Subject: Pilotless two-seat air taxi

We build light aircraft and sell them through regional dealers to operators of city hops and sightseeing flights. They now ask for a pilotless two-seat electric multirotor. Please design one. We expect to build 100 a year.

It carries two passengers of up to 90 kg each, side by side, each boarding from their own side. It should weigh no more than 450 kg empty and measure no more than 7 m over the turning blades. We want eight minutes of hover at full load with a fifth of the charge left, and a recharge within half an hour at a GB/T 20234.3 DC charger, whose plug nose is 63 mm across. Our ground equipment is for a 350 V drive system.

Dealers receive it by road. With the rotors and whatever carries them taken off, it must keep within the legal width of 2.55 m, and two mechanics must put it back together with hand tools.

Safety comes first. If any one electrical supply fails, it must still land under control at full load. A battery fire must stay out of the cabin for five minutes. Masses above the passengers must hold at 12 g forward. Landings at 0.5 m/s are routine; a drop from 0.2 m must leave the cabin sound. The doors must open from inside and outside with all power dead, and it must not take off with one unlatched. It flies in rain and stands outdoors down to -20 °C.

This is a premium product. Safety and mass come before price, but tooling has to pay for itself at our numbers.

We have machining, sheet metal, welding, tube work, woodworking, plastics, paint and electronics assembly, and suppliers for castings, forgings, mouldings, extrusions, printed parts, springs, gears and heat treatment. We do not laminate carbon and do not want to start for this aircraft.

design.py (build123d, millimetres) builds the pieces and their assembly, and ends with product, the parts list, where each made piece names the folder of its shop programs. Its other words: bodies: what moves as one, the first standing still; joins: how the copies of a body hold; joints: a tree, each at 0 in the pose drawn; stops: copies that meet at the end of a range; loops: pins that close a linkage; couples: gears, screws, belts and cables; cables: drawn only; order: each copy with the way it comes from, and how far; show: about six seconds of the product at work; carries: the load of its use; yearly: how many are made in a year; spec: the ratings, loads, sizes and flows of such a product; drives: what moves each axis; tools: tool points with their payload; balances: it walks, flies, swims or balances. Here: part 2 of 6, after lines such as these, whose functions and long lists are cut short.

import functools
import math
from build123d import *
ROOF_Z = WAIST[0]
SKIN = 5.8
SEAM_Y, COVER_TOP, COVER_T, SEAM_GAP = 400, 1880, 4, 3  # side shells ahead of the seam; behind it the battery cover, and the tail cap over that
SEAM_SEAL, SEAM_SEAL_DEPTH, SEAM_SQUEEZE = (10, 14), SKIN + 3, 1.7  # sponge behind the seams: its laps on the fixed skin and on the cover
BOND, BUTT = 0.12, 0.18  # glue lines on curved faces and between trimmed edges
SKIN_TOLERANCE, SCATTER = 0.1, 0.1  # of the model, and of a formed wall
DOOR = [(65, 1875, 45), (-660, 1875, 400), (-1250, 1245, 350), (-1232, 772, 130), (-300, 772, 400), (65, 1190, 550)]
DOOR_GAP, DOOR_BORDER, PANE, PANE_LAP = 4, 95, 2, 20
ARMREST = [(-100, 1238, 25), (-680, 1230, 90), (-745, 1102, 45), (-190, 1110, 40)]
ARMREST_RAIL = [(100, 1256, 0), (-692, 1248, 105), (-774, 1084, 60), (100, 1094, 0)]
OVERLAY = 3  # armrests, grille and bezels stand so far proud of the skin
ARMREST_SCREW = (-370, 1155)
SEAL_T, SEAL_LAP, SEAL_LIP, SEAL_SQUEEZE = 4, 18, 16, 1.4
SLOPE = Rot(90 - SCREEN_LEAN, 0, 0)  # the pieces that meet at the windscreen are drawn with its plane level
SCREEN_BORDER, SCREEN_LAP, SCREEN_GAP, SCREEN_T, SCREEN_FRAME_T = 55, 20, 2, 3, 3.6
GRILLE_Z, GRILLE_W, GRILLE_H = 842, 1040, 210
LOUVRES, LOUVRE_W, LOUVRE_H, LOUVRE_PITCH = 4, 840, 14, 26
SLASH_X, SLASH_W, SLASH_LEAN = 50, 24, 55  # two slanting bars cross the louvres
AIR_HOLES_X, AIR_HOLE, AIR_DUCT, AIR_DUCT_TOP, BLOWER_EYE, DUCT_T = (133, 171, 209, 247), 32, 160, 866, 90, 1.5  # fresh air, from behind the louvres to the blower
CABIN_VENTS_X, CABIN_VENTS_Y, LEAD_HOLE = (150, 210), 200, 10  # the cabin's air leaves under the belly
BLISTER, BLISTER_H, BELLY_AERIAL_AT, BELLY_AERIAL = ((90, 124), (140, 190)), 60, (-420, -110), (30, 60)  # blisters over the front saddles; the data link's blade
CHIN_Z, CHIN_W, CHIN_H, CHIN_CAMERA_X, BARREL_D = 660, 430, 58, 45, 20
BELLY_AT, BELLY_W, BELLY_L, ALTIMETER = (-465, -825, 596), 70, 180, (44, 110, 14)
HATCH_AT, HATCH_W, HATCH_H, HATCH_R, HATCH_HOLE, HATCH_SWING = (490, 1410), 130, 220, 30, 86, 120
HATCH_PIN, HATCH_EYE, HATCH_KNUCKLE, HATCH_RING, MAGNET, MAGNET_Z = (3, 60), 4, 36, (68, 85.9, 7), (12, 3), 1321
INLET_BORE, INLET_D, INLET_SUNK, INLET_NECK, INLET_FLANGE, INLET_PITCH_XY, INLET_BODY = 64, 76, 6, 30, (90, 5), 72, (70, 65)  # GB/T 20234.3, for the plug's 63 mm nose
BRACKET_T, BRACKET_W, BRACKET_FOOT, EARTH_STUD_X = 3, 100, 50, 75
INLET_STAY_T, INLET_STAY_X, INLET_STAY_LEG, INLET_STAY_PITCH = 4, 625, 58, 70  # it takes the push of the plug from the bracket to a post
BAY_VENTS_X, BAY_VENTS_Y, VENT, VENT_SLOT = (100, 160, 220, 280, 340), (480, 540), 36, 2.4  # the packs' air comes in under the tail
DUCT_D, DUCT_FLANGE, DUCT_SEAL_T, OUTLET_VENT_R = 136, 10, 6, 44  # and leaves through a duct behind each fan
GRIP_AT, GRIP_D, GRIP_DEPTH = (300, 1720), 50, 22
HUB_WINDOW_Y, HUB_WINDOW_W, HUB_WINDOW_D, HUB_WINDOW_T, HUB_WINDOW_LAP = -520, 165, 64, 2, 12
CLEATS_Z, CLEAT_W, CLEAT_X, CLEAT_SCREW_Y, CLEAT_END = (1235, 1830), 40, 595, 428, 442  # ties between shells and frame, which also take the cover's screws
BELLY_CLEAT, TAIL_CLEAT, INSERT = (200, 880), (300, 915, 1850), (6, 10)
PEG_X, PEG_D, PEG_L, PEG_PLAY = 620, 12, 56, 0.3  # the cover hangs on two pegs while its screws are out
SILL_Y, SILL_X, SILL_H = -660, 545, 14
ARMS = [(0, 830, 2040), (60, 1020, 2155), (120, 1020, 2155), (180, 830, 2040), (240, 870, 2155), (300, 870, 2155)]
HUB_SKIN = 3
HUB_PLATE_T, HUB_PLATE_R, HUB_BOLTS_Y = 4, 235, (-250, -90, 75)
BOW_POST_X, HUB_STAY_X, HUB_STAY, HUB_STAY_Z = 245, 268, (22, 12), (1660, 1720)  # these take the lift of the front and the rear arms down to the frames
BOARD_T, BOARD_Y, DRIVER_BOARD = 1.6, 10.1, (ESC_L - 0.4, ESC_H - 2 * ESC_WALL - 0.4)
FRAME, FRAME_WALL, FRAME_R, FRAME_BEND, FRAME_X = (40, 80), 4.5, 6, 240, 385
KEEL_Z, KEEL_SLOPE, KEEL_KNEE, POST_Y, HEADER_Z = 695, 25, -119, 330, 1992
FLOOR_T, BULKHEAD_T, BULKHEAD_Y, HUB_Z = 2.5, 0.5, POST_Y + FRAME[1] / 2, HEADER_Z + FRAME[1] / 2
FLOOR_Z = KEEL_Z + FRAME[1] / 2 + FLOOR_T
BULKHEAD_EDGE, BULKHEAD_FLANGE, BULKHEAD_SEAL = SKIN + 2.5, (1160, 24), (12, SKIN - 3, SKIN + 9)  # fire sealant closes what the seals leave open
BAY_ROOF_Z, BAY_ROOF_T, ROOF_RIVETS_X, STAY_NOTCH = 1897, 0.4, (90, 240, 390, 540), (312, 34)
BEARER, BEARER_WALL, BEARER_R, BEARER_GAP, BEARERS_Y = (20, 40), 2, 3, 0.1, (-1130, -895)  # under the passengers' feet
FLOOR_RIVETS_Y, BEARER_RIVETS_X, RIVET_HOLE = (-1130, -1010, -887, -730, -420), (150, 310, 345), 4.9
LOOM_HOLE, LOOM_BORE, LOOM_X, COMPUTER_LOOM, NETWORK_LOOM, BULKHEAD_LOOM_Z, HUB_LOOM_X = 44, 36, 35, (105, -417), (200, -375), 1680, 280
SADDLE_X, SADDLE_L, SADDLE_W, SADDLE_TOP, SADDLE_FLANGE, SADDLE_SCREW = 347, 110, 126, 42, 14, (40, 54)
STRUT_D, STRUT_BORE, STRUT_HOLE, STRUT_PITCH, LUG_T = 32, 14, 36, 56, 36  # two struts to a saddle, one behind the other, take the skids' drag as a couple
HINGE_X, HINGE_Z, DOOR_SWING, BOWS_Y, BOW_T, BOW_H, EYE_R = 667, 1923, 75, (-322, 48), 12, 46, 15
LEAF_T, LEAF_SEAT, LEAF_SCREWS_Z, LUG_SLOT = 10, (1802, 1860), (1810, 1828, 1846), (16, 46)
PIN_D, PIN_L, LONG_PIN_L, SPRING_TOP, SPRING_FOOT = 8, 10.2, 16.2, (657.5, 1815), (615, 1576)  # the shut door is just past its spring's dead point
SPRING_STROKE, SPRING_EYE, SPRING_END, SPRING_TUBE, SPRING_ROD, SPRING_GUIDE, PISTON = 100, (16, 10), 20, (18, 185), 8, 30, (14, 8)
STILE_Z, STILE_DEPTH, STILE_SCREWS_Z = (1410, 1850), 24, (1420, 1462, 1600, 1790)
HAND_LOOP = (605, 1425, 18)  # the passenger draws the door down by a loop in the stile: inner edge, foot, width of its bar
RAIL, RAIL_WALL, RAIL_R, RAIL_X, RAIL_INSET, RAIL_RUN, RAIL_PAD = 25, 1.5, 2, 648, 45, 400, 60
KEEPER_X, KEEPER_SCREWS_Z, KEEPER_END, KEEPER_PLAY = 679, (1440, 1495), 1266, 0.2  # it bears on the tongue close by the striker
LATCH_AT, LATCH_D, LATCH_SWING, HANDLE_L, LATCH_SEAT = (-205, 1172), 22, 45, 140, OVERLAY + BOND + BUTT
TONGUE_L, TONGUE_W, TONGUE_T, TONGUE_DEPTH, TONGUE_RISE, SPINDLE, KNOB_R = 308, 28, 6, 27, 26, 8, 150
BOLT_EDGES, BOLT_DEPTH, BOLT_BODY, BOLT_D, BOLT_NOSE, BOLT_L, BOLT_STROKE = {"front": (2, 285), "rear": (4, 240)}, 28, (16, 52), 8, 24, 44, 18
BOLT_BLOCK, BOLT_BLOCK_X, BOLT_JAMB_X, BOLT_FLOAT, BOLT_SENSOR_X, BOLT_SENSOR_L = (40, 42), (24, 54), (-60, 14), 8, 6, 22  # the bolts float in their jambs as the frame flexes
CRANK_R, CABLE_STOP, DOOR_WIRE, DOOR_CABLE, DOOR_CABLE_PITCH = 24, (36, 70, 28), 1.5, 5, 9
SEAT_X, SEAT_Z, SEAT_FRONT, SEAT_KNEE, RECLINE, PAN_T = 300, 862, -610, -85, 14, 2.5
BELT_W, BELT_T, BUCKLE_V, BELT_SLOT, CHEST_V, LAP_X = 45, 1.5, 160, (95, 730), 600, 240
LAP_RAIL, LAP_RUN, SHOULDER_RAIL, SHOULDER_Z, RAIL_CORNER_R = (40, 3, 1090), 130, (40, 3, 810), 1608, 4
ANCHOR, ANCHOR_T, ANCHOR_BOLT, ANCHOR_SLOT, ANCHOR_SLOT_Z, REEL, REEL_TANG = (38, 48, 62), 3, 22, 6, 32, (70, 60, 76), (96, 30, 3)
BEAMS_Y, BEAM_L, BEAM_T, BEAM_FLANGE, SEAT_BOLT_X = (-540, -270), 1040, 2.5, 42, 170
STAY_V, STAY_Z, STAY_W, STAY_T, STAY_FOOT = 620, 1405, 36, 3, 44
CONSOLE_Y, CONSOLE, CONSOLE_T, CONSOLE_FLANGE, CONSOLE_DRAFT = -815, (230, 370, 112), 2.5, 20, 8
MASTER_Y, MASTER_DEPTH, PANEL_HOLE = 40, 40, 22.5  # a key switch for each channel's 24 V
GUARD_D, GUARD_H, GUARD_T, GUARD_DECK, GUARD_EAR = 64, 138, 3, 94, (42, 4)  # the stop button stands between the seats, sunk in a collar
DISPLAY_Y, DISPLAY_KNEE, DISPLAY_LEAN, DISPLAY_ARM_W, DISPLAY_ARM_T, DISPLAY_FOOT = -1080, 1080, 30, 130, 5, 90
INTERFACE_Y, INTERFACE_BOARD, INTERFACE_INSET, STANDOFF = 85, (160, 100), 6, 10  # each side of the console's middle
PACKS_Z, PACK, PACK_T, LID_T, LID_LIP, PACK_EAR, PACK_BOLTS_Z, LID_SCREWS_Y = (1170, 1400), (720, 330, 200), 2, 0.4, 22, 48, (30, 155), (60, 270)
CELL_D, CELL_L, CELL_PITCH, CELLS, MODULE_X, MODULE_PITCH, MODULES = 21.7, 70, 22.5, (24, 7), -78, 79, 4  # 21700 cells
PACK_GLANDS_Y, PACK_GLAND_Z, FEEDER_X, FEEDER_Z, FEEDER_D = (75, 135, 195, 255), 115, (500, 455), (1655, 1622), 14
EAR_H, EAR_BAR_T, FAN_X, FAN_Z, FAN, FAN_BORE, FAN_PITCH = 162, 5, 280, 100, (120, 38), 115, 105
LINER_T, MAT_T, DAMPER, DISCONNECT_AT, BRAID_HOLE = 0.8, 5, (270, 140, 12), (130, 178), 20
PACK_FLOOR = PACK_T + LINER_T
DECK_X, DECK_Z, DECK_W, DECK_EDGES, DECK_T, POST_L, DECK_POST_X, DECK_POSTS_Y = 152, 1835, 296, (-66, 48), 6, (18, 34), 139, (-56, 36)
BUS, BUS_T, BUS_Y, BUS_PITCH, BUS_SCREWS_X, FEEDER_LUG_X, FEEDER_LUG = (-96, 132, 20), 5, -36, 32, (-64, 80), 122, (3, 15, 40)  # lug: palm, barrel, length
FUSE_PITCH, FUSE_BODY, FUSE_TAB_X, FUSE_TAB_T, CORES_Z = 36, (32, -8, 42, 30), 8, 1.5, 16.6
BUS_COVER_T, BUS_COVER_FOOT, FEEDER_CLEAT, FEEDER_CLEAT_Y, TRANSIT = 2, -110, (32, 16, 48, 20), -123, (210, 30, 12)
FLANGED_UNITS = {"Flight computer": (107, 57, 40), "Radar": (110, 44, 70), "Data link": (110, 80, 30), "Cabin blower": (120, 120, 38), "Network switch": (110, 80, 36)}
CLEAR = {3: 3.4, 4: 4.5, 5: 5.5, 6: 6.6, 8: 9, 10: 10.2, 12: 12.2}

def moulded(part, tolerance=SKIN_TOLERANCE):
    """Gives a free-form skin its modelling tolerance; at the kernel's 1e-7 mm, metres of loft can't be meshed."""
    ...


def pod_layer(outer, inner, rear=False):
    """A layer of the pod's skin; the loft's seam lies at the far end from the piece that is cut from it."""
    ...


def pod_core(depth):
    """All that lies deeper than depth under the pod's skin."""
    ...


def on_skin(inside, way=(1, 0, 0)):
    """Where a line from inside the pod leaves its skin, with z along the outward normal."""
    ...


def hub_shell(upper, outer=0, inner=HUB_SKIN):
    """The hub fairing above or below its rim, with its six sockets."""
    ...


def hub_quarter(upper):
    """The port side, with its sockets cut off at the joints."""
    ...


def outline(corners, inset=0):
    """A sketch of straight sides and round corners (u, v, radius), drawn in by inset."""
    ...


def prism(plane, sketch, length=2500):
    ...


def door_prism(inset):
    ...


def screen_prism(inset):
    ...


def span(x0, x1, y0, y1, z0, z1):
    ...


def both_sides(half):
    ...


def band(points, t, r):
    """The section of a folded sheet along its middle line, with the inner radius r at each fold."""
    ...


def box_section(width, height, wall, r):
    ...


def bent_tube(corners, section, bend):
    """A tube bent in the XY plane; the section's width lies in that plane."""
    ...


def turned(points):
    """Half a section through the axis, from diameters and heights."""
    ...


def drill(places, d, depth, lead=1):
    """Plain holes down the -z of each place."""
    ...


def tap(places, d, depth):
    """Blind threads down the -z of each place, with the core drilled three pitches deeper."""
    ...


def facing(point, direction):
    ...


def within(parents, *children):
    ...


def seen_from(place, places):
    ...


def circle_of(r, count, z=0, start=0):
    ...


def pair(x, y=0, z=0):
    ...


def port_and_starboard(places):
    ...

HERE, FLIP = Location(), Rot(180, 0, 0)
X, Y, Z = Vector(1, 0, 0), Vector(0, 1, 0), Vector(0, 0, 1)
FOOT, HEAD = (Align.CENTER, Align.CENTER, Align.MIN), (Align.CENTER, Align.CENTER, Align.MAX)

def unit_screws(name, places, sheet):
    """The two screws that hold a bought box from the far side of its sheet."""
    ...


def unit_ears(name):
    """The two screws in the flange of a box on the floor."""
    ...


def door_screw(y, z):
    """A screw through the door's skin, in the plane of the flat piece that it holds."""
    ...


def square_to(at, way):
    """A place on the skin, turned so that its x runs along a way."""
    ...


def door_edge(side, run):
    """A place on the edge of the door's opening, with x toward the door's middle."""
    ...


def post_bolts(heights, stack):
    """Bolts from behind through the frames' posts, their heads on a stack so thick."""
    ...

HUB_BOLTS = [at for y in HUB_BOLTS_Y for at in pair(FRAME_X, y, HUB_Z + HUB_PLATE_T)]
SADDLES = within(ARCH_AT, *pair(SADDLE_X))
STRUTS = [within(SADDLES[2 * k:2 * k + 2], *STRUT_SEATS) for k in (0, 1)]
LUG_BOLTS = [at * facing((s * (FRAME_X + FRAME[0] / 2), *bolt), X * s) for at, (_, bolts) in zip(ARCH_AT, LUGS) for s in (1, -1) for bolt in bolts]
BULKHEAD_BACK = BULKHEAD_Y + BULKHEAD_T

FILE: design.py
BEARER_RIVETS = [at for x in BEARER_RIVETS_X for at in pair(x, 0, BEARER[1] / 2 + FLOOR_T)]
FLOOR_LOOM_HOLES = [*pair(LOOM_X, CONSOLE_Y, FLOOR_Z), *pair(*COMPUTER_LOOM, FLOOR_Z), Pos(*NETWORK_LOOM, FLOOR_Z), Pos(0, DISPLAY_Y - 130, FLOOR_Z)]
BULKHEAD_LOOM_HOLE = facing((0, BULKHEAD_BACK, BULKHEAD_LOOM_Z), Y)
ROOF_RIVETS = [at for x in ROOF_RIVETS_X for at in pair(x, BULKHEAD_BACK - BULKHEAD_FLANGE[1] + 10, BAY_ROOF_Z + BAY_ROOF_T)]
BEAM_BOLTS = [at for y in BEAMS_Y for at in pair(FRAME_X, y - BEAM_FLANGE / 2 - 2, FLOOR_Z + BEAM_T)]
BOW_SCREWS = [at for y in BOWS_Y for at in pair(FRAME_X, y, HUB_Z)]
SEATS = pair(SEAT_X)
BACK_PLANE = Plane((0, SEAT_KNEE, SEAT_Z), X, (0, -math.cos(math.radians(RECLINE)), math.sin(math.radians(RECLINE))))
BEAM_TOP_Y = BEAM_FLANGE / 2 + 2
SEAT_BOLTS = [at for y in BEAMS_Y for at in pair(SEAT_BOLT_X, y + BEAM_TOP_Y, SEAT_Z)]
BELT_SLOTS = pair(*BELT_SLOT)
LAP_TOP = Pos(0, KEEL_KNEE, KEEL_Z) * Rot(KEEL_SLOPE, 0, 0) * Pos(0, LAP_RUN, FRAME[1] / 2 + LAP_RAIL[0])
LAP_BOLTS = within([LAP_TOP], *pair(FRAME_X, 0, LAP_RAIL[1] - LAP_RAIL[0]))
ANCHORS = [seat * LAP_TOP * Rot(0, 0, turn) * Pos(LAP_X - BELT_T / 2, 0) for seat in SEATS for turn in (0, 180)]
ANCHOR_BOLTS = within(ANCHORS, Pos(-ANCHOR_BOLT, 0, ANCHOR_T))
SHOULDER_AT = Pos(0, POST_Y - (FRAME[1] + SHOULDER_RAIL[0]) / 2, SHOULDER_Z)
SHOULDER_BOLTS, REELS = post_bolts([SHOULDER_Z], BULKHEAD_T), within(SEATS, SHOULDER_AT * Pos(0, -SHOULDER_RAIL[0] / 2))
REEL_BOLTS = within(REELS, *(facing((s * REEL_TANG[0] / 2, -REEL_TANG[2], 0), -Y) for s in (1, -1)))
STAY_BOLTS = within([BACK_PLANE.location], *pair(FRAME_X - SEAT_X, STAY_V + STAY_FOOT / 2 + 5))
STAY_CORNER, STAY_TOP = (BACK_PLANE.from_local_coords((0, v, -PAN_T - STAY_T / 2)) for v in (STAY_V, STAY_V + STAY_FOOT))
STAY_POST_Z = STAY_Z - STAY_FOOT / 2 - 5
STAY_POST_BOLTS = post_bolts([STAY_POST_Z], BULKHEAD_T)
POST_HOLES = post_bolts([*(z + up for z in PACKS_Z for up in PACK_BOLTS_Z), *HUB_STAY_Z, STAY_POST_Z, SHOULDER_Z], 0)
CAMERA_POST = Pos(0, BEAMS_Y[1] + BEAM_TOP_Y, FLOOR_Z)
CONSOLE_AT = Pos(0, CONSOLE_Y, FLOOR_Z)
MASTER_AT = [Pos(0, s * MASTER_Y, CONSOLE[2]) for s in (1, -1)]
INTERFACES = [CONSOLE_AT * Rot(0, 0, turn) * Pos(0, INTERFACE_Y, STANDOFF - FLOOR_T) for turn in (0, 180)]
CONSOLE_SCREWS = [at for s in (1, -1) for at in pair((CONSOLE[0] + CONSOLE_FLANGE) / 2, s * CONSOLE[1] / 3, CONSOLE_T)]
INTERFACE_SCREWS = [at for s in (1, -1) for at in pair(INTERFACE_BOARD[0] / 2 - INTERFACE_INSET, s * (INTERFACE_BOARD[1] / 2 - INTERFACE_INSET), BOARD_T)]
GUARD_AT = Pos(0, BEAMS_Y[0] + BEAM_TOP_Y, SEAT_Z - PAN_T)
STOP_AT, GUARD_SCREWS = GUARD_AT * Pos(0, 0, GUARD_DECK), pair(GUARD_EAR[0], 0, GUARD_EAR[1])
DISPLAY_HEAD = Pos(0, DISPLAY_Y, DISPLAY_KNEE) * Rot(DISPLAY_LEAN - 90, 0, 0)
DISPLAY = [DISPLAY_HEAD * Pos(0, -90, DISPLAY_ARM_T / 2)]
DISPLAY_ARM_SCREWS = [at for s in (1, -1) for at in pair(DISPLAY_ARM_W / 3, BEARERS_Y[0] + s * 25, FLOOR_Z + DISPLAY_ARM_T)]
ON_FLOOR = {"Flight computer": [Pos(0, COMPUTER_LOOM[1] + 65 * k, FLOOR_Z) for k in (-1, 0, 1)], "Radar": [Pos(0, -1355, FLOOR_Z)],
            "Data link": [Pos(-180, -1290, FLOOR_Z)], "Cabin blower": [Pos(sum(AIR_HOLES_X) / len(AIR_HOLES_X), -1290, FLOOR_Z)],
            "Network switch": [Pos(NETWORK_LOOM[0], -460, FLOOR_Z)]}
ON_BULKHEAD = {name: [Pos(x, BULKHEAD_BACK, z) * Rot(-90, 0, 0) for x in across] for name, across, z in (
    ("Converter", (505, -505), 1735), ("Backup battery", (505, -505), 1840), ("Charge controller", (-505,), 1560), ("Rail fuse", (475, -475), 1640))}
IN_PACK = {"Contactor": [Pos(245, y, PACK_FLOOR) for y in PACK_GLANDS_Y[::3]], "Pack fuse": [Pos(245, PACK[1] / 2, PACK_FLOOR) * Rot(0, 0, 90)],
           "Battery monitor": [Pos(315, PACK[1] / 2, PACK_FLOOR) * Rot(0, 0, 90)], "Charge contactor": [Pos(315, y, PACK_FLOOR) for y in (60, 270)],
           "Precharge relay": [Pos(245, 24, PACK_FLOOR)], "Auxiliary breaker": [Pos(245, PACK[1] - 24, PACK_FLOOR)]}
DISCONNECT = Plane((DISCONNECT_AT[0], PACK[1], DISCONNECT_AT[1]), X, Y).location
DISCONNECT_SCREWS = unit_screws("Service disconnect", [DISCONNECT], PACK_FLOOR)
DAMPER_AT = Plane((-PACK[0] / 2, PACK[1] / 2, PACK_FLOOR + CELLS[1] * CELL_PITCH / 2), Y, -X).location
DECKS = [Plane((s * DECK_X, BULKHEAD_BACK + POST_L[0] + DECK_T, DECK_Z), -X, Y).location for s in (1, -1)]
DECK_POSTS = [at for y in DECK_POSTS_Y for at in pair(DECK_POST_X, y)]
BARS = [Pos(0, BUS_Y) * Rot(0, 0, turn) * Pos(0, BUS_PITCH / 2) for turn in (180, 0)]  # plus and minus
FUSES = [Pos(FUSE_PITCH * (k - (len(ARMS) - 1) / 2), 0) for k in range(len(ARMS))]
FUSE_SCREWS, BAR_SCREWS = within(FUSES, Pos(FUSE_TAB_X, 0, BUS_T + FUSE_TAB_T)), [Pos(x, 0, -DECK_T) * FLIP for x in BUS_SCREWS_X]
FEEDER_LUGS = [Pos((bar * Pos(FEEDER_LUG_X, 0, BUS_T)).position) for bar in BARS]
FEEDER_CLEATS = within(DECKS, *pair(FEEDER_LUG_X, FEEDER_CLEAT_Y, -DECK_T - POST_L[0]))
FEEDER_CLEAT_SCREWS = within(FEEDER_CLEATS, *(at * FLIP for at in pair(FEEDER_CLEAT[3] / 2, 0, -BULKHEAD_T)))
TRANSITS = [Pos(deck.position.X, deck.position.Y + CORES_Z, BAY_ROOF_Z + BAY_ROOF_T) for deck in DECKS]
FLOOR_UNIT_SCREWS = [at for name, places in ON_FLOOR.items() for at in within(places, *unit_ears(name))]
BULKHEAD_UNIT_SCREWS = [at for name, places in ON_BULKHEAD.items() for at in unit_screws(name, places, BULKHEAD_T)]
PACK_UNIT_SCREWS = [at for name, places in IN_PACK.items() for at in unit_screws(name, places, PACK_FLOOR)]
PACKS = [Pos(0, BULKHEAD_BACK, z) for z in PACKS_Z]
PACK_BOLTS = [facing((s * FRAME_X, PACK_T + EAR_BAR_T, z), Y) for s in (1, -1) for z in PACK_BOLTS_Z]
FAN_AT = Plane((FAN_X, PACK[1], FAN_Z), X, Y).location
FAN_SCREWS = [Pos(s * FAN_PITCH / 2, s * FAN_PITCH / 2, FAN[1]) for s in (1, -1)]
LID_SCREWS = [facing((s * (PACK[0] / 2 + LID_T), y, PACK[2] - LID_LIP / 2), X * s) for s in (1, -1) for y in LID_SCREWS_Y]
PACK_GLANDS = [facing((PACK[0] / 2, y, PACK_GLAND_Z), X) for y in PACK_GLANDS_Y]
TRAY_NUT_HOLES = LID_SCREWS + within([FAN_AT * Pos(0, 0, -FAN[1])], *FAN_SCREWS)
SLEEVE_MOUTHS = {name: [at for at in places if at.position.X > 0] for name, places in (  # on the port frame
    ("Hub sleeve", within(HUB_BOLTS, Pos(0, 0, -HUB_PLATE_T))), ("Lug sleeve", within(LUG_BOLTS, Pos(0, 0, -FRAME[0]) * FLIP)), ("Bow sleeve", within(BOW_SCREWS, Pos(0, 0, -FRAME[1]) * FLIP)),
    ("Frame sleeve", within(BEAM_BOLTS, Pos(0, 0, -BEAM_T - FLOOR_T)) + POST_HOLES + within(LAP_BOLTS, Pos(0, 0, -LAP_RAIL[1]))))}

# Skin fittings and doors
CLEAT_SCREWS = [facing((x, BULKHEAD_Y, z), -Y) for x, z in (*((CLEAT_X + 15, z) for z in CLEATS_Z), (BELLY_CLEAT[0], BELLY_CLEAT[1] - 15))]
COVER_SCREWS = [*(on_skin((0, CLEAT_SCREW_Y, z)) for z in CLEATS_Z), on_skin((BELLY_CLEAT[0], CLEAT_SCREW_Y, PACKS_Z[0]), -Z), on_skin((TAIL_CLEAT[0], 0, TAIL_CLEAT[2]), Y)]
COVER_INSERTS = within(COVER_SCREWS, Pos(0, 0, -COVER_T - 0.5))
GRIPS = port_and_starboard([on_skin((GRIP_AT[0], 0, GRIP_AT[1]), Y)])
SILL_SCREW = Pos(SILL_X + 15, SILL_Y, FLOOR_Z + SILL_H)
CHIN_CAMERA = on_skin((CHIN_CAMERA_X, -1000, CHIN_Z), -Y)
AIR_HOLES = [on_skin((x, -1000, GRILLE_Z), -Y) for x in AIR_HOLES_X]
CABIN_VENTS = [on_skin((x, CABIN_VENTS_Y, 1000), -Z) for x in CABIN_VENTS_X]
STRUT_HOLES = [facing(on_skin((at * Pos(0, 0, 200)).position, -at.z_axis.direction).position, -at.z_axis.direction) for struts in STRUTS for at in struts[:2]]
BELLY_HOLE, AERIAL_HOLE = (square_to(on_skin((*at[:2], 1000), -Z), Y) for at in (BELLY_AT, BELLY_AERIAL_AT))
BAY_VENTS = port_and_starboard([on_skin((x, y, PACKS_Z[0]), -Z) for x in BAY_VENTS_X for y in BAY_VENTS_Y])
FANS = within(PACKS, FAN_AT)
BAY_VENTS += [on_skin((fan * at).position, Y) for fan in FANS for at in [HERE, *circle_of(OUTLET_VENT_R, 6)]]
HATCH_HOLE_AT, HATCH_HINGE, MAGNET_AT = (square_to(on_skin((0, HATCH_AT[0], z), -X), -Y) for z in (HATCH_AT[1], HATCH_AT[1] + HATCH_H / 2 + HATCH_EYE + 2, MAGNET_Z))
HATCH_AXIS = HATCH_HINGE * Pos(0, 0, HATCH_EYE + 1)
INLET_SEAT = -INLET_SUNK - INLET_NECK - INLET_FLANGE[1]
INLET_SCREWS = [at for s in (1, -1) for at in pair(INLET_PITCH_XY / 2, s * INLET_PITCH_XY / 2, INLET_SEAT + INLET_FLANGE[1])]
INLET_LEAN = math.degrees(math.asin(HATCH_HOLE_AT.z_axis.direction.Y))
BRACKET_FOLD = (HATCH_AT[0] - BULKHEAD_BACK - BRACKET_T / 2) / math.cos(math.radians(INLET_LEAN)) + (INLET_SEAT - BRACKET_T / 2) * math.tan(math.radians(INLET_LEAN))
BRACKET_FOOT_AT = Pos(BRACKET_FOLD, 0, INLET_SEAT - BRACKET_T / 2) * Rot(0, INLET_LEAN - 90, 0)
BRACKET_SCREWS = [BRACKET_FOOT_AT * Pos(-BRACKET_FOOT + 15, s * BRACKET_W / 3, BRACKET_T / 2) for s in (1, -1)]
EARTH_STUD, INLET_STAY_Z = Pos(EARTH_STUD_X, 0, INLET_SEAT), round((HATCH_HOLE_AT * BRACKET_FOOT_AT).position.Z)
INLET_STAY_RIVETS = [facing((-FRAME_X - FRAME[0] / 2 - INLET_STAY_T, POST_Y, INLET_STAY_Z + s * INLET_STAY_PITCH / 2), -X) for s in (1, -1)]
LEAVES_Y = [y - (BOW_T + PIN_L) / 2 for y in BOWS_Y]
STILE_Y = LEAVES_Y[1] - LONG_PIN_L
LEAF_SCREWS = [[door_screw(y, z) * Pos(0, 0, -SKIN) * FLIP for z in LEAF_SCREWS_Z] for y in LEAVES_Y]
STILE_SCREWS = [door_screw(STILE_Y, z) for z in STILE_SCREWS_Z]
KEEPER_AT = (KEEPER_X, STILE_Y - LEAF_T, KEEPER_SCREWS_Z[0])
KEEPER_SCREWS = [facing((KEEPER_X, STILE_Y - 1.5 * LEAF_T, z), -Y) for z in KEEPER_SCREWS_Z]
RAIL_WAY = (Vector(DOOR[2][:2]) - Vector(DOOR[1][:2])).normalized()  # down the door's front edge, in y and z
RAIL_CORNER = Vector(DOOR[1][0] + RAIL_INSET * math.tan(math.radians(RAIL_WAY.get_angle(-X) / 2)), DOOR[1][1] - RAIL_INSET)
RAIL_PATH = [(STILE_Y + LEAF_T / 2, RAIL_CORNER.Y), tuple(RAIL_CORNER)[:2], tuple(RAIL_CORNER + RAIL_WAY * RAIL_RUN)[:2]]
RAIL_BEND = DOOR[1][2] - RAIL_INSET
LATCH = square_to(on_skin((0, *LATCH_AT)), Y)
TONGUE = LATCH * Rot(0, 0, TONGUE_RISE)
KNOB_SCREW = TONGUE * Pos(KNOB_R, 0, -TONGUE_DEPTH)
LATCH_SENSOR = TONGUE * facing((TONGUE_L - 13, -TONGUE_W / 2 - 1, -TONGUE_DEPTH - TONGUE_T / 2), Y)
ARMREST_SCREW_AT = on_skin((0, *ARMREST_SCREW)) * Pos(0, 0, OVERLAY + BOND + SCATTER)
DOOR_EDGES = {name: door_edge(*edge) for name, edge in BOLT_EDGES.items()}
BOLTS = port_and_starboard(within(DOOR_EDGES.values(), Pos(0, 0, -BOLT_DEPTH)))
BOLT_SENSORS = within(DOOR_EDGES.values(), Pos(BOLT_SENSOR_X, 0, -BOLT_DEPTH - BOLT_D / 2 - 1.2))
CRANK_HOLES = [Pos(CRANK_R, s * DOOR_CABLE_PITCH / 2) for s in (1, -1)]

CABLE_STOP_AT = TONGUE * Pos(CRANK_R, 0, -TONGUE_DEPTH - TONGUE_T - DOOR_CABLE) * Rot(0, 0, LATCH_SWING / 2 - 90)
SPRING_WAY = Vector(SPRING_FOOT[0] - SPRING_TOP[0], 0, SPRING_FOOT[1] - SPRING_TOP[1])
SPRING_L = round((Vector(SPRING_FOOT[0] - HINGE_X, SPRING_FOOT[1] - HINGE_Z).rotate(Axis.Z, DOOR_SWING) - Vector(SPRING_TOP[0] - HINGE_X, SPRING_TOP[1] - HINGE_Z)).length, 1)
SPRING_ENDS = [Plane((x, LEAVES_Y[1], z), SPRING_WAY, Y).location for x, z in (SPRING_TOP, SPRING_FOOT)]


# ================================================================ pod and glazing
def side_shell():
    with BuildPart(mode=Mode.PRIVATE) as shell:
        add(pod_layer(0, SKIN) & span(BUTT / 2, 900, -2000, SEAM_Y, 0, ROOF_Z - BUTT))
        add([door_prism(0), screen_prism(0), *(prism(Plane.YZ.offset(400), lug_slot(y)) for y in BOWS_Y)], mode=Mode.SUBTRACT)
        drill(CABIN_VENTS, VENT, 2 * SKIN)
        drill([CHIN_CAMERA], BARREL_D + 2, 2 * SKIN, 4)
        drill(STRUT_HOLES, STRUT_HOLE, 18, 12)
    return shell.part


def lug_slot(y):
    return outline([(y + u * LUG_SLOT[0] / 2, HINGE_Z + v * LUG_SLOT[1] / 2, 7) for u, v in ((1, -1), (1, 1), (-1, 1), (-1, -1))])


def starboard(part):
    with BuildPart(mode=Mode.PRIVATE) as other:
        add(part)
        mirror(about=Plane.YZ, mode=Mode.REPLACE)
    return other.part


def make_port_shell():
    with BuildPart() as shell:
        add(side_shell())
        drill(AIR_HOLES, AIR_HOLE, 2 * SKIN)
    return moulded(shell.part)


def make_starboard_shell():
    with BuildPart() as shell:
        add(starboard(side_shell()))
        drill([BELLY_HOLE, AERIAL_HOLE], LEAD_HOLE, 2 * SKIN)
    return moulded(shell.part)


def make_battery_cover():
    with BuildPart() as cover:
        add(pod_layer(0, COVER_T, True) & span(-1900, 1900, SEAM_Y + SEAM_GAP, 2000, 0, COVER_TOP - SEAM_GAP))
        drill(port_and_starboard(COVER_SCREWS), CLEAR[5], 3 * COVER_T)
        drill([HATCH_HOLE_AT], HATCH_HOLE, 3 * COVER_T)
        drill([MAGNET_AT], MAGNET[0] + 0.1, 3 * COVER_T)
        drill(GRIPS, GRIP_D, 3 * COVER_T)
        drill(BAY_VENTS, VENT, 3 * COVER_T)
    return moulded(cover.part)


def make_tail_cap():
    with BuildPart() as cap:
        add(pod_layer(0, COVER_T, True) & span(-1900, 1900, SEAM_Y + BUTT, 2000, COVER_TOP, ROOF_Z - BUTT))
    return moulded(cap.part)


def seam_seal(band, fixed):
    """A strip glued behind a fixed edge; its bead is drawn free, and the cover squeezes it by a quarter."""
    with BuildPart(mode=Mode.PRIVATE) as seal:
        add(pod_layer(COVER_T - SEAM_SQUEEZE, SEAM_SEAL_DEPTH, True) & band)
        for zone, wall in fixed:
            add(pod_layer(0, wall + BOND, True) & zone, mode=Mode.SUBTRACT)
    return seal.part


def tail_zone():
    return span(-1900, 1900, SEAM_Y - 1, 2000, COVER_TOP - 1, BAY_ROOF_Z + 30)


def make_seam_seal(side):
    band = span(BUTT / 2, 900, SEAM_Y - SEAM_SEAL[0], SEAM_Y + SEAM_SEAL[1], 0, BAY_ROOF_Z + 6)
    seal = seam_seal(band, [(span(-9, 900, SEAM_Y - 30, SEAM_Y + 1, 0, BAY_ROOF_Z + 20), SKIN), (tail_zone(), COVER_T)])
    return moulded(seal if side > 0 else starboard(seal))


def make_tail_seal():
    return moulded(seam_seal(span(-1900, 1900, SEAM_Y + SEAM_SEAL[1], 2000, COVER_TOP - SEAM_SEAL[1], BAY_ROOF_Z + 6), [(tail_zone(), COVER_T)]))


def make_vent_plug():
    with BuildPart() as plug:
        revolve(turned([(0, 1.5), (VENT + 3, 1.5), (VENT + 5, 0), (VENT - 0.1, 0), (VENT - 0.1, -6), (VENT - 2.5, -6), (VENT - 2.5, 0), (0, 0)]), Axis.Z)
        with BuildSketch():
            with GridLocations(VENT_SLOT + 1, 0, 10, 1):
                Rectangle(VENT_SLOT, VENT)
            Circle(VENT / 2 - 1.5, mode=Mode.INTERSECT)
        extrude(amount=2, mode=Mode.SUBTRACT)
    return plug.part


def make_cover_grip():
    with BuildPart() as grip:
        revolve(turned([(0, -GRIP_DEPTH), (GRIP_D - 0.1, -GRIP_DEPTH), (GRIP_D - 0.1, 0), (GRIP_D + 8, 0), (GRIP_D + 6, 2), (GRIP_D - 10, 2), (GRIP_D - 10, 0),
                        (GRIP_D - 4, -3), (GRIP_D - 4, 2 - GRIP_DEPTH), (0, 2 - GRIP_DEPTH)]), Axis.Z)
    return grip.part


def make_pack_duct(k):
    """It is glued in the cover, and takes a pack's hot air, or its smoke, overboard."""
    mouth = FANS[k] * Pos(0, 0, FAN[1] + 0.7 * DUCT_SEAL_T)
    tube = lambda d, start=0: mouth * Solid.make_cylinder(d / 2, 400, Plane.XY.offset(start))
    with BuildPart() as duct:
        add((pod_core(COVER_T + BOND) & tube(DUCT_D + 2 * DUCT_FLANGE)) - (pod_core(COVER_T + 2 * DUCT_T) - tube(DUCT_D, -1)))
        add([tube(DUCT_D - 2 * DUCT_T, DUCT_T), tube(FAN_BORE - 3, -1)], mode=Mode.SUBTRACT)
    return moulded(duct.part)


def hub_window_outline():
    return outline(both_sides([(HUB_WINDOW_W / 2, HUB_WINDOW_Y + s * HUB_WINDOW_D / 2, 28) for s in (-1, 1)]))


def make_hub_cap(side):
    with BuildPart() as cap:
        add(hub_quarter(True))
    return moulded(cap.part if side > 0 else starboard(cap.part))


def make_hub_collar(side):
    with BuildPart() as collar:
        add(hub_quarter(False))
    return moulded(collar.part if side > 0 else starboard(collar.part))


def make_hub_window():
    with BuildPart() as window:
        add(hub_shell(True, HUB_SKIN + BOND, HUB_SKIN + BOND + HUB_WINDOW_T))
        with Locations((0, HUB_WINDOW_Y, ROOF_Z)):
            Box(HUB_WINDOW_W + 2 * HUB_WINDOW_LAP, HUB_WINDOW_D + 2 * HUB_WINDOW_LAP, 300, align=FOOT, mode=Mode.INTERSECT)
    return moulded(window.part)


def make_windscreen():
    with BuildPart() as glass:
        add(SLOPE.inverse() * (pod_layer(SKIN - SCREEN_T, SKIN) & screen_prism(SCREEN_GAP)))
    return moulded(glass.part)


def make_windscreen_frame():
    with BuildPart() as frame:
        add(SLOPE.inverse() * ((pod_layer(SKIN + BOND, SKIN + BOND + SCREEN_FRAME_T) & screen_prism(-SCREEN_LAP)) - screen_prism(SCREEN_BORDER)))
    return moulded(frame.part)


def overlay():
    return pod_layer(-BOND - OVERLAY, -BOND)


def nose_slot(z, width, height):
    """A slot with round ends, seen from the front."""
    return outline(both_sides([(width / 2, z + s * height / 2, height / 2 - 0.5) for s in (-1, 1)]))


def louvres():
    """Four rows of slots, each broken by the slanting bars."""
    slots = []
    for up in (LOUVRE_PITCH * (k - (LOUVRES - 1) / 2) for k in range(LOUVRES)):
        bars = [s * SLASH_X + up * math.tan(math.radians(SLASH_LEAN)) + t * SLASH_W / 2 for s in (-1, 1) for t in (-1, 1)]
        ends = [-LOUVRE_W / 2, *bars, LOUVRE_W / 2]
        slots += [Pos((a + b) / 2, 0) * nose_slot(GRILLE_Z + up, b - a, LOUVRE_H) for a, b in zip(ends[::2], ends[1::2])]
    return slots


def make_grille():
    with BuildPart() as grille:
        add(overlay() & prism(Plane.XZ.offset(1200), nose_slot(GRILLE_Z, GRILLE_W, GRILLE_H)))
        add([prism(Plane.XZ.offset(1200), slot) for slot in louvres()], mode=Mode.SUBTRACT)
    return moulded(grille.part)


def make_chin_bezel():
    with BuildPart() as bezel:
        add(overlay() & prism(Plane.XZ.offset(1200), nose_slot(CHIN_Z, CHIN_W, CHIN_H)))
        drill(port_and_starboard([CHIN_CAMERA]), BARREL_D, 2, 6)
    return moulded(bezel.part)


def make_altimeter_pod():
    with BuildPart() as pod:
        with BuildSketch(Plane(BELLY_AT)):
            RectangleRounded(BELLY_W, BELLY_L, 14)
        extrude(amount=70)
        chamfer(pod.edges().group_by(Axis.Z)[0], 4)
        with Locations(BELLY_AT):
            Box(ALTIMETER[0] + 0.4, ALTIMETER[1] + 0.4, ALTIMETER[2], align=FOOT, mode=Mode.SUBTRACT)
            Cylinder(LEAD_HOLE, 70, align=FOOT, mode=Mode.SUBTRACT)
        add(pod_core(-BOND), mode=Mode.SUBTRACT)
    return moulded(pod.part)


def make_blister(side):
    """A fairing round a pair of front struts, between belly and saddle."""
    seat = SADDLES[0] * Pos(0, -STRUT_PITCH / 2, SADDLE_TOP + 0.5)
    with BuildPart() as blister:
        for wall, mode in ((0, Mode.ADD), (DUCT_T, Mode.SUBTRACT)):
            with BuildSketch(Plane(seat).offset(wall)) as foot:
                Ellipse(*(size / 2 - wall for size in BLISTER[0]))
            with BuildSketch(Plane(seat).offset(BLISTER_H)) as brim:
                Ellipse(*(size / 2 - 1.5 * wall for size in BLISTER[1]))
            loft(mode=mode)
        drill(within(STRUTS[0][:2], Pos(0, 0, SADDLE_TOP + 0.5)), STRUT_D + 1, 1, 2 * DUCT_T)
        add(pod_core(-BOND), mode=Mode.SUBTRACT)
    return moulded(blister.part if side > 0 else starboard(blister.part))


def make_belly_aerial():
    with BuildPart() as aerial:
        with BuildSketch():
            Ellipse(BELLY_AERIAL[0] / 2, 8)
        with BuildSketch(Plane((BELLY_AERIAL[0] / 2, 0, BELLY_AERIAL[1]))):
            Ellipse(6, 2.5)
        loft()
        Cylinder(LEAD_HOLE / 2 - 0.05, 2 * SKIN, align=HEAD)
    return aerial.part


def make_air_duct():
    """It stands on the blower and is glued to the nose, round the holes behind the louvres."""
    x, y, z = ON_FLOOR["Cabin blower"][0].position + Z * FLANGED_UNITS["Cabin blower"][2]
    room = lambda wall: span(x - AIR_DUCT / 2 + wall, x + AIR_DUCT / 2 - wall, -1600, y + BLOWER_EYE / 2 + 10 - wall, z + wall, AIR_DUCT_TOP - wall)
    with BuildPart() as duct:
        add(pod_core(SKIN + BOND) & (room(0) - room(DUCT_T)))
        drill([Pos(x, y, z)], BLOWER_EYE, 1, 2 * DUCT_T)
    return moulded(duct.part)


def hatch_bore(d, length):
    return HATCH_AXIS * Solid.make_cylinder(d / 2, length, Plane.YZ.offset(-length / 2))


def make_charge_hatch():
    """A flap that hangs from its upper edge; a magnet holds it shut, and a finger goes under the lip at its foot."""
    down = math.copysign(1, -HATCH_HINGE.y_axis.direction.Z)
    with BuildPart() as hatch:
        with BuildSketch(mode=Mode.PRIVATE) as lid:
            with Locations(HATCH_AT):
                RectangleRounded(HATCH_W, HATCH_H, HATCH_R)
        add(pod_layer(-BUTT - OVERLAY, -BUTT, True) & prism(Plane.YZ.offset(-900), lid.sketch, 500))
        add([hatch_bore(2 * HATCH_EYE, HATCH_KNUCKLE), HATCH_AXIS * span(-HATCH_KNUCKLE / 2, HATCH_KNUCKLE / 2, *sorted((0, 18 * down)), -HATCH_EYE, HATCH_EYE)])
        add(MAGNET_AT * prism(Plane.YZ.offset(-25), outline([(v * down, h, 0) for v, h in ((-12, 1), (20, 1), (24, 6), (34, 7), (34, 10), (18, 9), (-12, 4.5))]), 50))
        add(hatch_bore(HATCH_PIN[0] + 0.4, HATCH_PIN[1]), mode=Mode.SUBTRACT)
        drill([MAGNET_AT * Pos(0, 0, MAGNET[1] + BUTT)], MAGNET[0] + 0.1, 2 * MAGNET[1], 0)
    return moulded(hatch.part)


def make_hatch_hinge():
    """Two ears and a bridge, on which the open flap stops."""
    up, half, turn = math.copysign(1, HATCH_HINGE.y_axis.direction.Z), HATCH_PIN[1] / 2, math.radians(HATCH_SWING)
    bridge = HATCH_EYE * (1 - math.cos(turn)) / math.sin(turn)
    with BuildPart() as hinge:
        add(HATCH_AXIS * prism(Plane.YZ.offset(-half), outline([(v * up, h, r) for v, h, r in ((-HATCH_EYE, -12, 0), (26, -12, 0), (26, -3, 0), (12, HATCH_EYE, 0), (-HATCH_EYE, HATCH_EYE, 3))]), 2 * half))
        add([HATCH_AXIS * span(-HATCH_KNUCKLE / 2 - 0.4, HATCH_KNUCKLE / 2 + 0.4, *sorted((-9 * up, bridge * up)), -20, 20), hatch_bore(HATCH_PIN[0] + 0.1, 3 * half), pod_core(-BOND)], mode=Mode.SUBTRACT)
    return moulded(hinge.part)


def make_charge_inlet():
    """Its mouth lies just under the cover and square to it; the two large sleeves hold the power contacts."""
    with BuildPart() as inlet:
        with BuildSketch(Plane.XY.offset(INLET_SEAT)):
            RectangleRounded(INLET_FLANGE[0], INLET_FLANGE[0], 8)
        extrude(amount=INLET_FLANGE[1])
        with Locations((0, 0, INLET_SEAT)):
            Cylinder(INLET_D / 2, INLET_NECK + INLET_FLANGE[1], align=FOOT)
            Cylinder(INLET_BODY[0] / 2, INLET_BODY[1], align=HEAD)
        with BuildSketch(Plane.XY.offset(-INLET_SUNK)):
            Circle(INLET_BORE / 2)
            with GridLocations(34, 0, 2, 1):
                Circle(12, mode=Mode.SUBTRACT)
                Circle(6)
        extrude(amount=-42, mode=Mode.SUBTRACT)
        drill(INLET_SCREWS, CLEAR[5], INLET_FLANGE[1] + 1)
    return inlet.part


def make_inlet_bracket():
    corner, end = (tuple((BRACKET_FOOT_AT * Pos(-run, 0)).position)[::2] for run in (0, BRACKET_FOOT))
    with BuildPart() as bracket:
        extrude(Plane.XZ * band([(-BRACKET_W / 2, corner[1]), corner, end], BRACKET_T, 4), BRACKET_W / 2, both=True)
        drill([Pos(0, 0, INLET_SEAT)], INLET_BODY[0] + 1, BRACKET_T + 1)
        drill([EARTH_STUD], CLEAR[6], BRACKET_T + 1)
        drill(INLET_SCREWS + BRACKET_SCREWS, CLEAR[5], INLET_FLANGE[1] + BRACKET_T + 1)
    return bracket.part


def make_inlet_stay():
    x, y = -FRAME_X - (FRAME[0] + INLET_STAY_T) / 2, BULKHEAD_Y - INLET_STAY_T / 2
    with BuildPart() as stay:
        extrude(Plane.XY.offset(INLET_STAY_Z) * band([(-INLET_STAY_X, y), (x, y), (x, BULKHEAD_Y - INLET_STAY_LEG)], INLET_STAY_T, INLET_STAY_T + 1), BRACKET_W / 2, both=True)
        drill(within([HATCH_HOLE_AT], *BRACKET_SCREWS), CLEAR[5], 10)
        drill(INLET_STAY_RIVETS, RIVET_HOLE, INLET_STAY_T + 1)
    return stay.part


def seam_cleat(k):
    """The lower, the upper or the belly cleat: glued to the shell, it reaches over the seal and under the cover."""
    across = (BELLY_CLEAT[0] - CLEAT_W / 2, BELLY_CLEAT[0] + CLEAT_W / 2, 0, BELLY_CLEAT[1]) if k == 2 else (CLEAT_X, 900, CLEATS_Z[k] - CLEAT_W / 2, CLEATS_Z[k] + CLEAT_W / 2)
    between = lambda y0, y1: span(*across[:2], y0, y1, *across[2:])
    ahead, behind_seal = SEAM_Y - SEAM_SEAL[0] - 1.5, SEAM_Y + SEAM_SEAL[1] + 1.5
    with BuildPart(mode=Mode.PRIVATE) as cleat:
        add(pod_core(SKIN + BOND) & between(BULKHEAD_BACK, ahead))
        add(pod_core(SEAM_SEAL_DEPTH + 0.3) & between(ahead, behind_seal))
        add(pod_core(COVER_T + BOND) & between(behind_seal, CLEAT_END))
        if k == 1:
            with Locations((PEG_X, CLEAT_END, CLEATS_Z[k])):
                add(Solid.revolve(turned([(0, 0), (PEG_D, 0), (PEG_D, PEG_L - 10), (PEG_D / 3, PEG_L), (0, PEG_L)]).face(), 360, Axis.Z), rotation=(-90, 0, 0))
        drill([CLEAT_SCREWS[k]], 3.3, 22)
        drill([COVER_INSERTS[k]], INSERT[0], INSERT[1] + 3)
    return cleat.part


def make_seam_cleat(level, side):
    return moulded(seam_cleat(level) if side > 0 else starboard(seam_cleat(level)))


def make_tail_cleat(side):
    """It hangs from the bay's roof, behind the cover's upper edge."""
    x, y, z = TAIL_CLEAT
    between, under = lambda z0, z1: span(x - CLEAT_W / 2, x + CLEAT_W / 2, y, 2000, z0, z1), COVER_TOP - SEAM_SEAL[1] - 1.5
    with BuildPart() as cleat:
        add(pod_core(SEAM_SEAL_DEPTH + 0.3) & between(under, BAY_ROOF_Z))
        add(pod_core(COVER_T + BOND) & between(2 * z - under, under))
        drill([COVER_INSERTS[3]], INSERT[0], INSERT[1] + 3)
    return moulded(cleat.part if side > 0 else starboard(cleat.part))


def make_cover_socket(side):
    mouth = facing((PEG_X, CLEAT_END + 2, CLEATS_Z[1]), -Y)
    with BuildPart() as socket:
        add(pod_core(COVER_T + BOND) & span(PEG_X - PEG_D, 900, CLEAT_END + 2, CLEAT_END + PEG_L, CLEATS_Z[1] - PEG_D, CLEATS_Z[1] + PEG_D))
        drill([mouth], PEG_D + 2 * PEG_PLAY, 2 * PEG_L)
        add(mouth * Solid.make_cone(PEG_D / 2, PEG_D / 2 + 3, 3, Plane.XY.offset(-3)), mode=Mode.SUBTRACT)
    return moulded(socket.part if side > 0 else starboard(socket.part))


def make_sill_cleat(side):
    with BuildPart() as cleat:
        add(pod_core(SKIN + BOND) & span(SILL_X, 900, SILL_Y - 40, SILL_Y + 40, FLOOR_Z, FLOOR_Z + SILL_H))
        drill([SILL_SCREW], CLEAR[5], SILL_H + 1)
    return moulded(cleat.part if side > 0 else starboard(cleat.part))


# ================================================================ doors
def door_window():
    """The opening in the door frame, with the rail that carries the armrest."""
    opening, rail = outline(DOOR, DOOR_BORDER), outline(ARMREST_RAIL)
    old = [v.center() for v in opening.vertices() + rail.vertices()]
    with BuildSketch(mode=Mode.PRIVATE) as sketch:
        add(opening)
        add(rail, mode=Mode.SUBTRACT)
        fillet([v for v in sketch.vertices() if min((v.center() - p).length for p in old) > 0.01], 20)
    return sketch.sketch


def make_door_frame(side):
    with BuildPart() as frame:
        add(pod_layer(0, SKIN) & door_prism(DOOR_GAP))
        add(prism(Plane.YZ.offset(400), door_window()), mode=Mode.SUBTRACT)
        drill([*LEAF_SCREWS[0], *LEAF_SCREWS[1], *STILE_SCREWS], CLEAR[5], SKIN + 1)
        drill([LATCH], LATCH_D + 1, SKIN + 1)
        drill([ARMREST_SCREW_AT], CLEAR[6], 4 * SKIN)
    return moulded(frame.part if side > 0 else starboard(frame.part))


def make_door_pane(side):
    with BuildPart() as pane:
        add(pod_layer(SKIN + BOND, SKIN + BOND + PANE) & door_prism(DOOR_BORDER - PANE_LAP))
        drill([LATCH], LATCH_D + 2, 3 * SKIN)
        drill([ARMREST_SCREW_AT], CLEAR[8], 4 * SKIN)
    return moulded(pane.part if side > 0 else starboard(pane.part))


def make_armrest(side):
    with BuildPart() as panel:
        add(overlay() & prism(Plane.YZ.offset(400), outline(ARMREST)))
        drill([LATCH], LATCH_D + 1, 1, 2 * OVERLAY)
        drill([ARMREST_SCREW_AT], CLEAR[6], 2 * OVERLAY)
    return moulded(panel.part if side > 0 else starboard(panel.part))


def make_door_seal(side):
    """A strip glued behind the shell's edge; its bead is drawn free, and the shut door squeezes it."""
    with BuildPart() as seal:
        add((pod_layer(SKIN - SEAL_SQUEEZE, SKIN + BOND + SEAL_T) & door_prism(-SEAL_LAP)) - door_prism(SEAL_LIP))
        add(pod_layer(0, SKIN + BOND) - door_prism(DOOR_GAP + 2), mode=Mode.SUBTRACT)
    return moulded(seal.part if side > 0 else starboard(seal.part))


def make_striker(side):
    """It reaches over the seal. The tongue slides down its ramp, draws the door shut, and lies on the ledge."""
    ledge, foot, x0, x1 = -TONGUE_W / 2, -TONGUE_DEPTH - TONGUE_T - 7, TONGUE_L - 23, TONGUE_L + 55
    with BuildPart() as striker:
        section = outline([(30, 0, 0), (30, 4 - TONGUE_DEPTH, 0), (12, -TONGUE_DEPTH, 0), (ledge, -TONGUE_DEPTH, 0), (ledge, foot, 0), (ledge - 16, foot, 0), (ledge - 16, 0, 0)])
        block = TONGUE * prism(Plane.YZ.offset(x0), section, x1 - x0)
        add(pod_core(SKIN + BOND) & block)
        add(door_prism(-SEAL_LAP - 2) & (TONGUE * span(x0 - 1, x1, -40, 40, -15, 1)), mode=Mode.SUBTRACT)
        drill([LATCH_SENSOR], 8.2, 16, 1)
    return moulded(striker.part if side > 0 else starboard(striker.part))


def bolt_block(edge, reach, wall):
    return pod_core(wall + BOND) & (DOOR_EDGES[edge] * span(*reach, -BOLT_BLOCK[0] / 2, BOLT_BLOCK[0] / 2, -BOLT_BLOCK[1], 0))


def make_bolt_jamb(edge, side):
    """It is glued to the shell and reaches over the seal. Its slot holds the bolt against the seal's push, and a sensor behind the slot reports it."""
    at, slot = DOOR_EDGES[edge], (BOLT_D + 1 + 2 * BOLT_FLOAT, BOLT_D + 1)
    mouth = Plane(at * Plane((BOLT_JAMB_X[1], 0, -BOLT_DEPTH), Y, X).location)
    with BuildPart() as jamb:
        add(bolt_block(edge, BOLT_JAMB_X, SKIN))
        add(at * span(-SEAL_LAP - 6, BOLT_NOSE, -BOLT_BLOCK[0], BOLT_BLOCK[0], -SKIN - SEAL_T - 4, 9), mode=Mode.SUBTRACT)
        with BuildSketch(mouth):
            SlotOverall(*slot)
        extrude(amount=-BOLT_JAMB_X[1] - BOLT_FLOAT, mode=Mode.SUBTRACT)
        with BuildSketch(mouth.offset(-2)):
            SlotOverall(*slot)
        extrude(amount=3, taper=-40, mode=Mode.SUBTRACT)
        drill([BOLT_SENSORS[list(BOLT_EDGES).index(edge)]], 8.2, 16, 2)
    return moulded(jamb.part if side > 0 else starboard(jamb.part))


def make_bolt_eye(edge, side):
    """It is glued to the door, and holds a bolt's body."""
    with BuildPart() as eye:
        add(bolt_block(edge, BOLT_BLOCK_X, SKIN))
        drill([DOOR_EDGES[edge] * facing((BOLT_NOSE, 0, -BOLT_DEPTH), -X)], BOLT_BODY[0] + 0.1, BOLT_BODY[1])
    return moulded(eye.part if side > 0 else starboard(eye.part))


def make_cable_stop(side):
    """The two cables' sheaths end in it, behind the armrest's rail."""
    near, far, width = CABLE_STOP
    ways = [CABLE_STOP_AT * facing((far, s * DOOR_CABLE_PITCH / 2, 0), X) for s in (1, -1)]
    with BuildPart() as stop:
        add(pod_core(SKIN + PANE + 2 * BOND) & (CABLE_STOP_AT * span(near, far, -width / 2, width / 2, -8, 2 * TONGUE_DEPTH)))
        drill(ways, DOOR_CABLE + 0.3, 12)
        drill(ways, 2 * DOOR_WIRE, far)
    return moulded(stop.part if side > 0 else starboard(stop.part))


def make_bolt_body():
    with BuildPart() as body:
        with Locations(facing((BOLT_NOSE, 0, 0), X)):
            Cylinder(BOLT_BODY[0] / 2, BOLT_BODY[1], align=FOOT)
        drill([facing((BOLT_NOSE, 0, 0), -X)], BOLT_D + 0.1, BOLT_L - BOLT_NOSE + BOLT_STROKE)
        drill([facing((BOLT_NOSE, 0, 0), -X)], 2 * DOOR_WIRE, BOLT_BODY[1] + 1)
    return body.part


def make_door_bolt():
    with BuildPart() as bolt:
        with Locations(facing((0, 0, 0), X)):
            Cylinder(BOLT_D / 2, BOLT_L, align=FOOT)
        chamfer(bolt.edges().filter_by(GeomType.CIRCLE).sort_by(Axis.X)[0], 2)
    return bolt.part


def skin_arc(y, low, high, depth, origin):
    """Three points of the skin's section at y, at a depth, about an origin."""
    return [((p := (on_skin((0, y, z)) * Pos(0, 0, -depth)).position).X - origin[0], p.Z - origin[1]) for z in (low, (low + high) / 2, high)]


def make_hinge_leaf(k):
    low, middle, high = skin_arc(LEAVES_Y[k], *LEAF_SEAT, -SCATTER, (HINGE_X, HINGE_Z))
    with BuildPart() as leaf:
        with BuildSketch(Plane.XZ):
            with BuildLine():
                ThreePointArc(low, middle, high)
                Polyline(high, (high[0] + 1, high[1] + 14), (-4, -EYE_R + 1), (0, 0), (EYE_R - 0.5, 3), (high[0] + 17, high[1]), (low[0] + 14, low[1] + 2), low)
            make_face()
            Circle(EYE_R)
        extrude(amount=LEAF_T / 2, both=True)
        drill([facing((0, LEAF_T / 2, 0), Y)], PIN_D + 0.03, LEAF_T + 1)
        drill(seen_from(Pos(HINGE_X, LEAVES_Y[k], HINGE_Z), within(LEAF_SCREWS[k], Pos(0, 0, -SKIN))), 5, 24)
    return leaf.part


def make_door_stile():
    """It follows the skin, with a square eye for the rail at its head, a lug for the gas spring."""
    (low, high), (sx, sz), head = STILE_Z, SPRING_FOOT, RAIL_X - RAIL - 5
    skin = lambda z, depth=0: (min(p.X for p in skin_line([((0, STILE_Y + s * LEAF_T / 2, z), X) for s in (1, -1)], SKIN + SCATTER / 2)) - depth, z)
    back = lambda *heights: [skin(z, STILE_DEPTH) for z in heights]
    (grip, foot, bar), inner = HAND_LOOP, skin(sz, STILE_DEPTH)[0]
    with BuildPart() as stile:
        with BuildSketch(Plane.XZ):
            with BuildLine():
                Spline(*(skin(low + (high - low) * k / 11) for k in range(12)))
                Polyline(skin(high), (head, high), (head, RAIL_CORNER.Y - RAIL / 2 - 5), *back(1770, 1690, sz + 50), (sx, sz + 10), (sx, sz - 10), *back(sz - 14, low), skin(low))
            make_face()
            with Locations(SPRING_FOOT):
                Circle(10)
            add(outline([(grip, sz, 5), (grip, foot, 30), (inner + 6, foot, 0), (inner + 6, sz, 0)]))
            add(outline([(grip + bar, sz - bar, 15), (grip + bar, foot + bar, 15), (inner - 2, foot + bar, 15), (inner - 2, sz - bar, 15)]), mode=Mode.SUBTRACT)
            with Locations((RAIL_X - RAIL / 2, RAIL_CORNER.Y)):
                RectangleRounded(RAIL + 0.2, RAIL + 0.2, RAIL_R, mode=Mode.SUBTRACT)
        extrude(amount=LEAF_T / 2, both=True)
        drill([facing((x, LEAF_T / 2, z), Y) for x, z in (SPRING_FOOT, *((KEEPER_X, z) for z in KEEPER_SCREWS_Z))], 6, LEAF_T + 1)
        tap(seen_from(Pos(0, STILE_Y, 0), within(STILE_SCREWS, Pos(0, 0, -SKIN))), 5, 12)
    return stile.part


def make_door_rail():
    with BuildPart() as rail:
        add(bent_tube(RAIL_PATH, box_section(RAIL, RAIL, RAIL_WALL, RAIL_R), RAIL_BEND))
    return rail.part


def make_rail_pad(side):
    end = Plane((RAIL_X, *RAIL_PATH[-1]), (0, RAIL_WAY.X, RAIL_WAY.Y), X).location
    with BuildPart() as pad:
        add(pod_core(SKIN + BOND) & (end * span(-RAIL_PAD, 0, -RAIL / 2, RAIL / 2, 0, 20)))
    return moulded(pad.part if side > 0 else starboard(pad.part))


def make_latch_keeper():
    """A finger behind the tongue; above its seat it falls away, so that the tongue finds its way in."""
    face = Plane(LATCH * Pos(0, 0, -TONGUE_DEPTH - TONGUE_T - KEEPER_PLAY))
    (x0, _, z0), root, top = KEEPER_AT, STILE_Z[0] - 8, KEEPER_SCREWS_Z[1] - KEEPER_SCREWS_Z[0]
    behind_tongue = lambda z, off, r: (face.origin.X - (z - face.origin.Z) * face.z_dir.Z / face.z_dir.X - off - x0, z - z0, r)
    with BuildPart() as keeper:
        extrude(Plane.XZ * outline([(10, top + 10, 9), (10, root - z0 + 14, 6), behind_tongue(root, 3, 8), behind_tongue(KEEPER_END + 34, 0, 0), behind_tongue(KEEPER_END, 0, 2),
                                    behind_tongue(KEEPER_END, 12, 4), behind_tongue(root + 10, 24, 40), (-10, top + 10, 9)]), LEAF_T / 2, both=True)
        drill(seen_from(Pos(*KEEPER_AT), KEEPER_SCREWS), CLEAR[6], LEAF_T + 1)
    return keeper.part

def make_door_bow(sprung):
    """A roof bow; its ends stand out through the shells as hinge lugs. The rear one has horns for the gas springs, the front one posts under the hub."""
    top, low, (sx, sz) = HEADER_Z - FRAME[1] / 2, HEADER_Z - FRAME[1] / 2 - BOW_H, SPRING_TOP
    root = HINGE_X - 53
    horn = [(root - 90, low, 40), (sx - 6, sz - 7, 0), (sx + 6, sz + 7, 0), (root, low - 22, 30), (root, HINGE_Z - EYE_R, 10)] if sprung else [(root - 40, low, 100), (root, HINGE_Z - EYE_R, 100)]
    post = [] if sprung else [(BOW_POST_X + 10, top, 10), (BOW_POST_X + 10, HUB_Z, 1), (BOW_POST_X - 10, HUB_Z, 1), (BOW_POST_X - 10, top, 10)]
    with BuildPart() as bow:
        with BuildSketch(Plane.XZ):
            add(outline(both_sides([*horn, (HINGE_X + EYE_R, HINGE_Z - EYE_R, EYE_R - 0.5), (HINGE_X + EYE_R, HINGE_Z + EYE_R, EYE_R - 0.5), (570, HINGE_Z + EYE_R, 60), (520, top, 60), *post])))
            if sprung:
                with Locations(*pair(sx, sz)):
                    Circle(10)
            with Locations(*[(x, top - BOW_H / 2) for x in (-240, -80, 80, 240)[1 - sprung:3 + sprung]]):
                SlotOverall(140, BOW_H - 24, mode=Mode.SUBTRACT)
        extrude(amount=BOW_T / 2, both=True)
        drill(port_and_starboard([facing((x, -BOW_T / 2, z), -Y) for x, z in [(HINGE_X, HINGE_Z)] + [SPRING_TOP] * sprung]), 6, BOW_T + 1)
        tap(pair(FRAME_X, 0, top), 6, 22)
        if post:
            tap(pair(BOW_POST_X, 0, HUB_Z), 6, 14)
    return bow.part


def make_latch_tongue():
    with BuildPart() as tongue:
        with BuildSketch():
            SlotCenterPoint((TONGUE_L / 2 - TONGUE_W / 4, 0), (0, 0), TONGUE_W)
            Rectangle(SPINDLE + 0.2, SPINDLE + 0.2, rotation=-TONGUE_RISE, mode=Mode.SUBTRACT)
        extrude(amount=TONGUE_T / 2, both=True)
        drill([Pos(KNOB_R, 0, TONGUE_T / 2)], CLEAR[6], TONGUE_T + 1)
        drill(within(CRANK_HOLES, Pos(0, 0, TONGUE_T / 2)), 2 * DOOR_WIRE, TONGUE_T + 1)
    return tongue.part


def make_ball_knob():
    """DIN 319 C25: with it a passenger lifts the tongue."""
    with BuildPart() as knob:
        with Locations((0, 0, 10)):
            Sphere(12.5)
        split(bisect_by=Plane.XY)
        drill([FLIP], 6, 12)
    return knob.part


def make_latch_barrel():
    top = LATCH_SEAT
    with BuildPart() as barrel:
        revolve(turned([(12.1, top + 4), (28, top + 4), (31, top), (LATCH_D, top), (LATCH_D, 0.2 - TONGUE_DEPTH), (12.1, 0.2 - TONGUE_DEPTH)]), Axis.Z)
    return barrel.part


def make_latch_handle():
    top = LATCH_SEAT + 4.1
    with BuildPart() as handle:
        with BuildSketch(Plane.XY.offset(top)):
            SlotCenterPoint((-HANDLE_L / 2, 0), (0, 0), 22)
        extrude(amount=9)
        fillet(handle.edges().group_by(Axis.Z)[-1], 4)
        with Locations((0, 0, top)):
            Cylinder(6, top + TONGUE_DEPTH, align=HEAD)
            Box(SPINDLE, SPINDLE, top + TONGUE_DEPTH + TONGUE_T, align=HEAD)
        drill([Pos(0, 0, -TONGUE_DEPTH - TONGUE_T) * FLIP], 5, 14)
    return handle.part


def spring_eye(way):
    with BuildPart(mode=Mode.PRIVATE) as eye:
        Cylinder(SPRING_EYE[0] / 2, SPRING_EYE[1])
        with Locations((way * SPRING_END / 2, 0)):
            Box(SPRING_END, 0.8 * SPRING_EYE[0], SPRING_EYE[1])
        Hole(PIN_D / 2 + 0.05)
    return eye.part
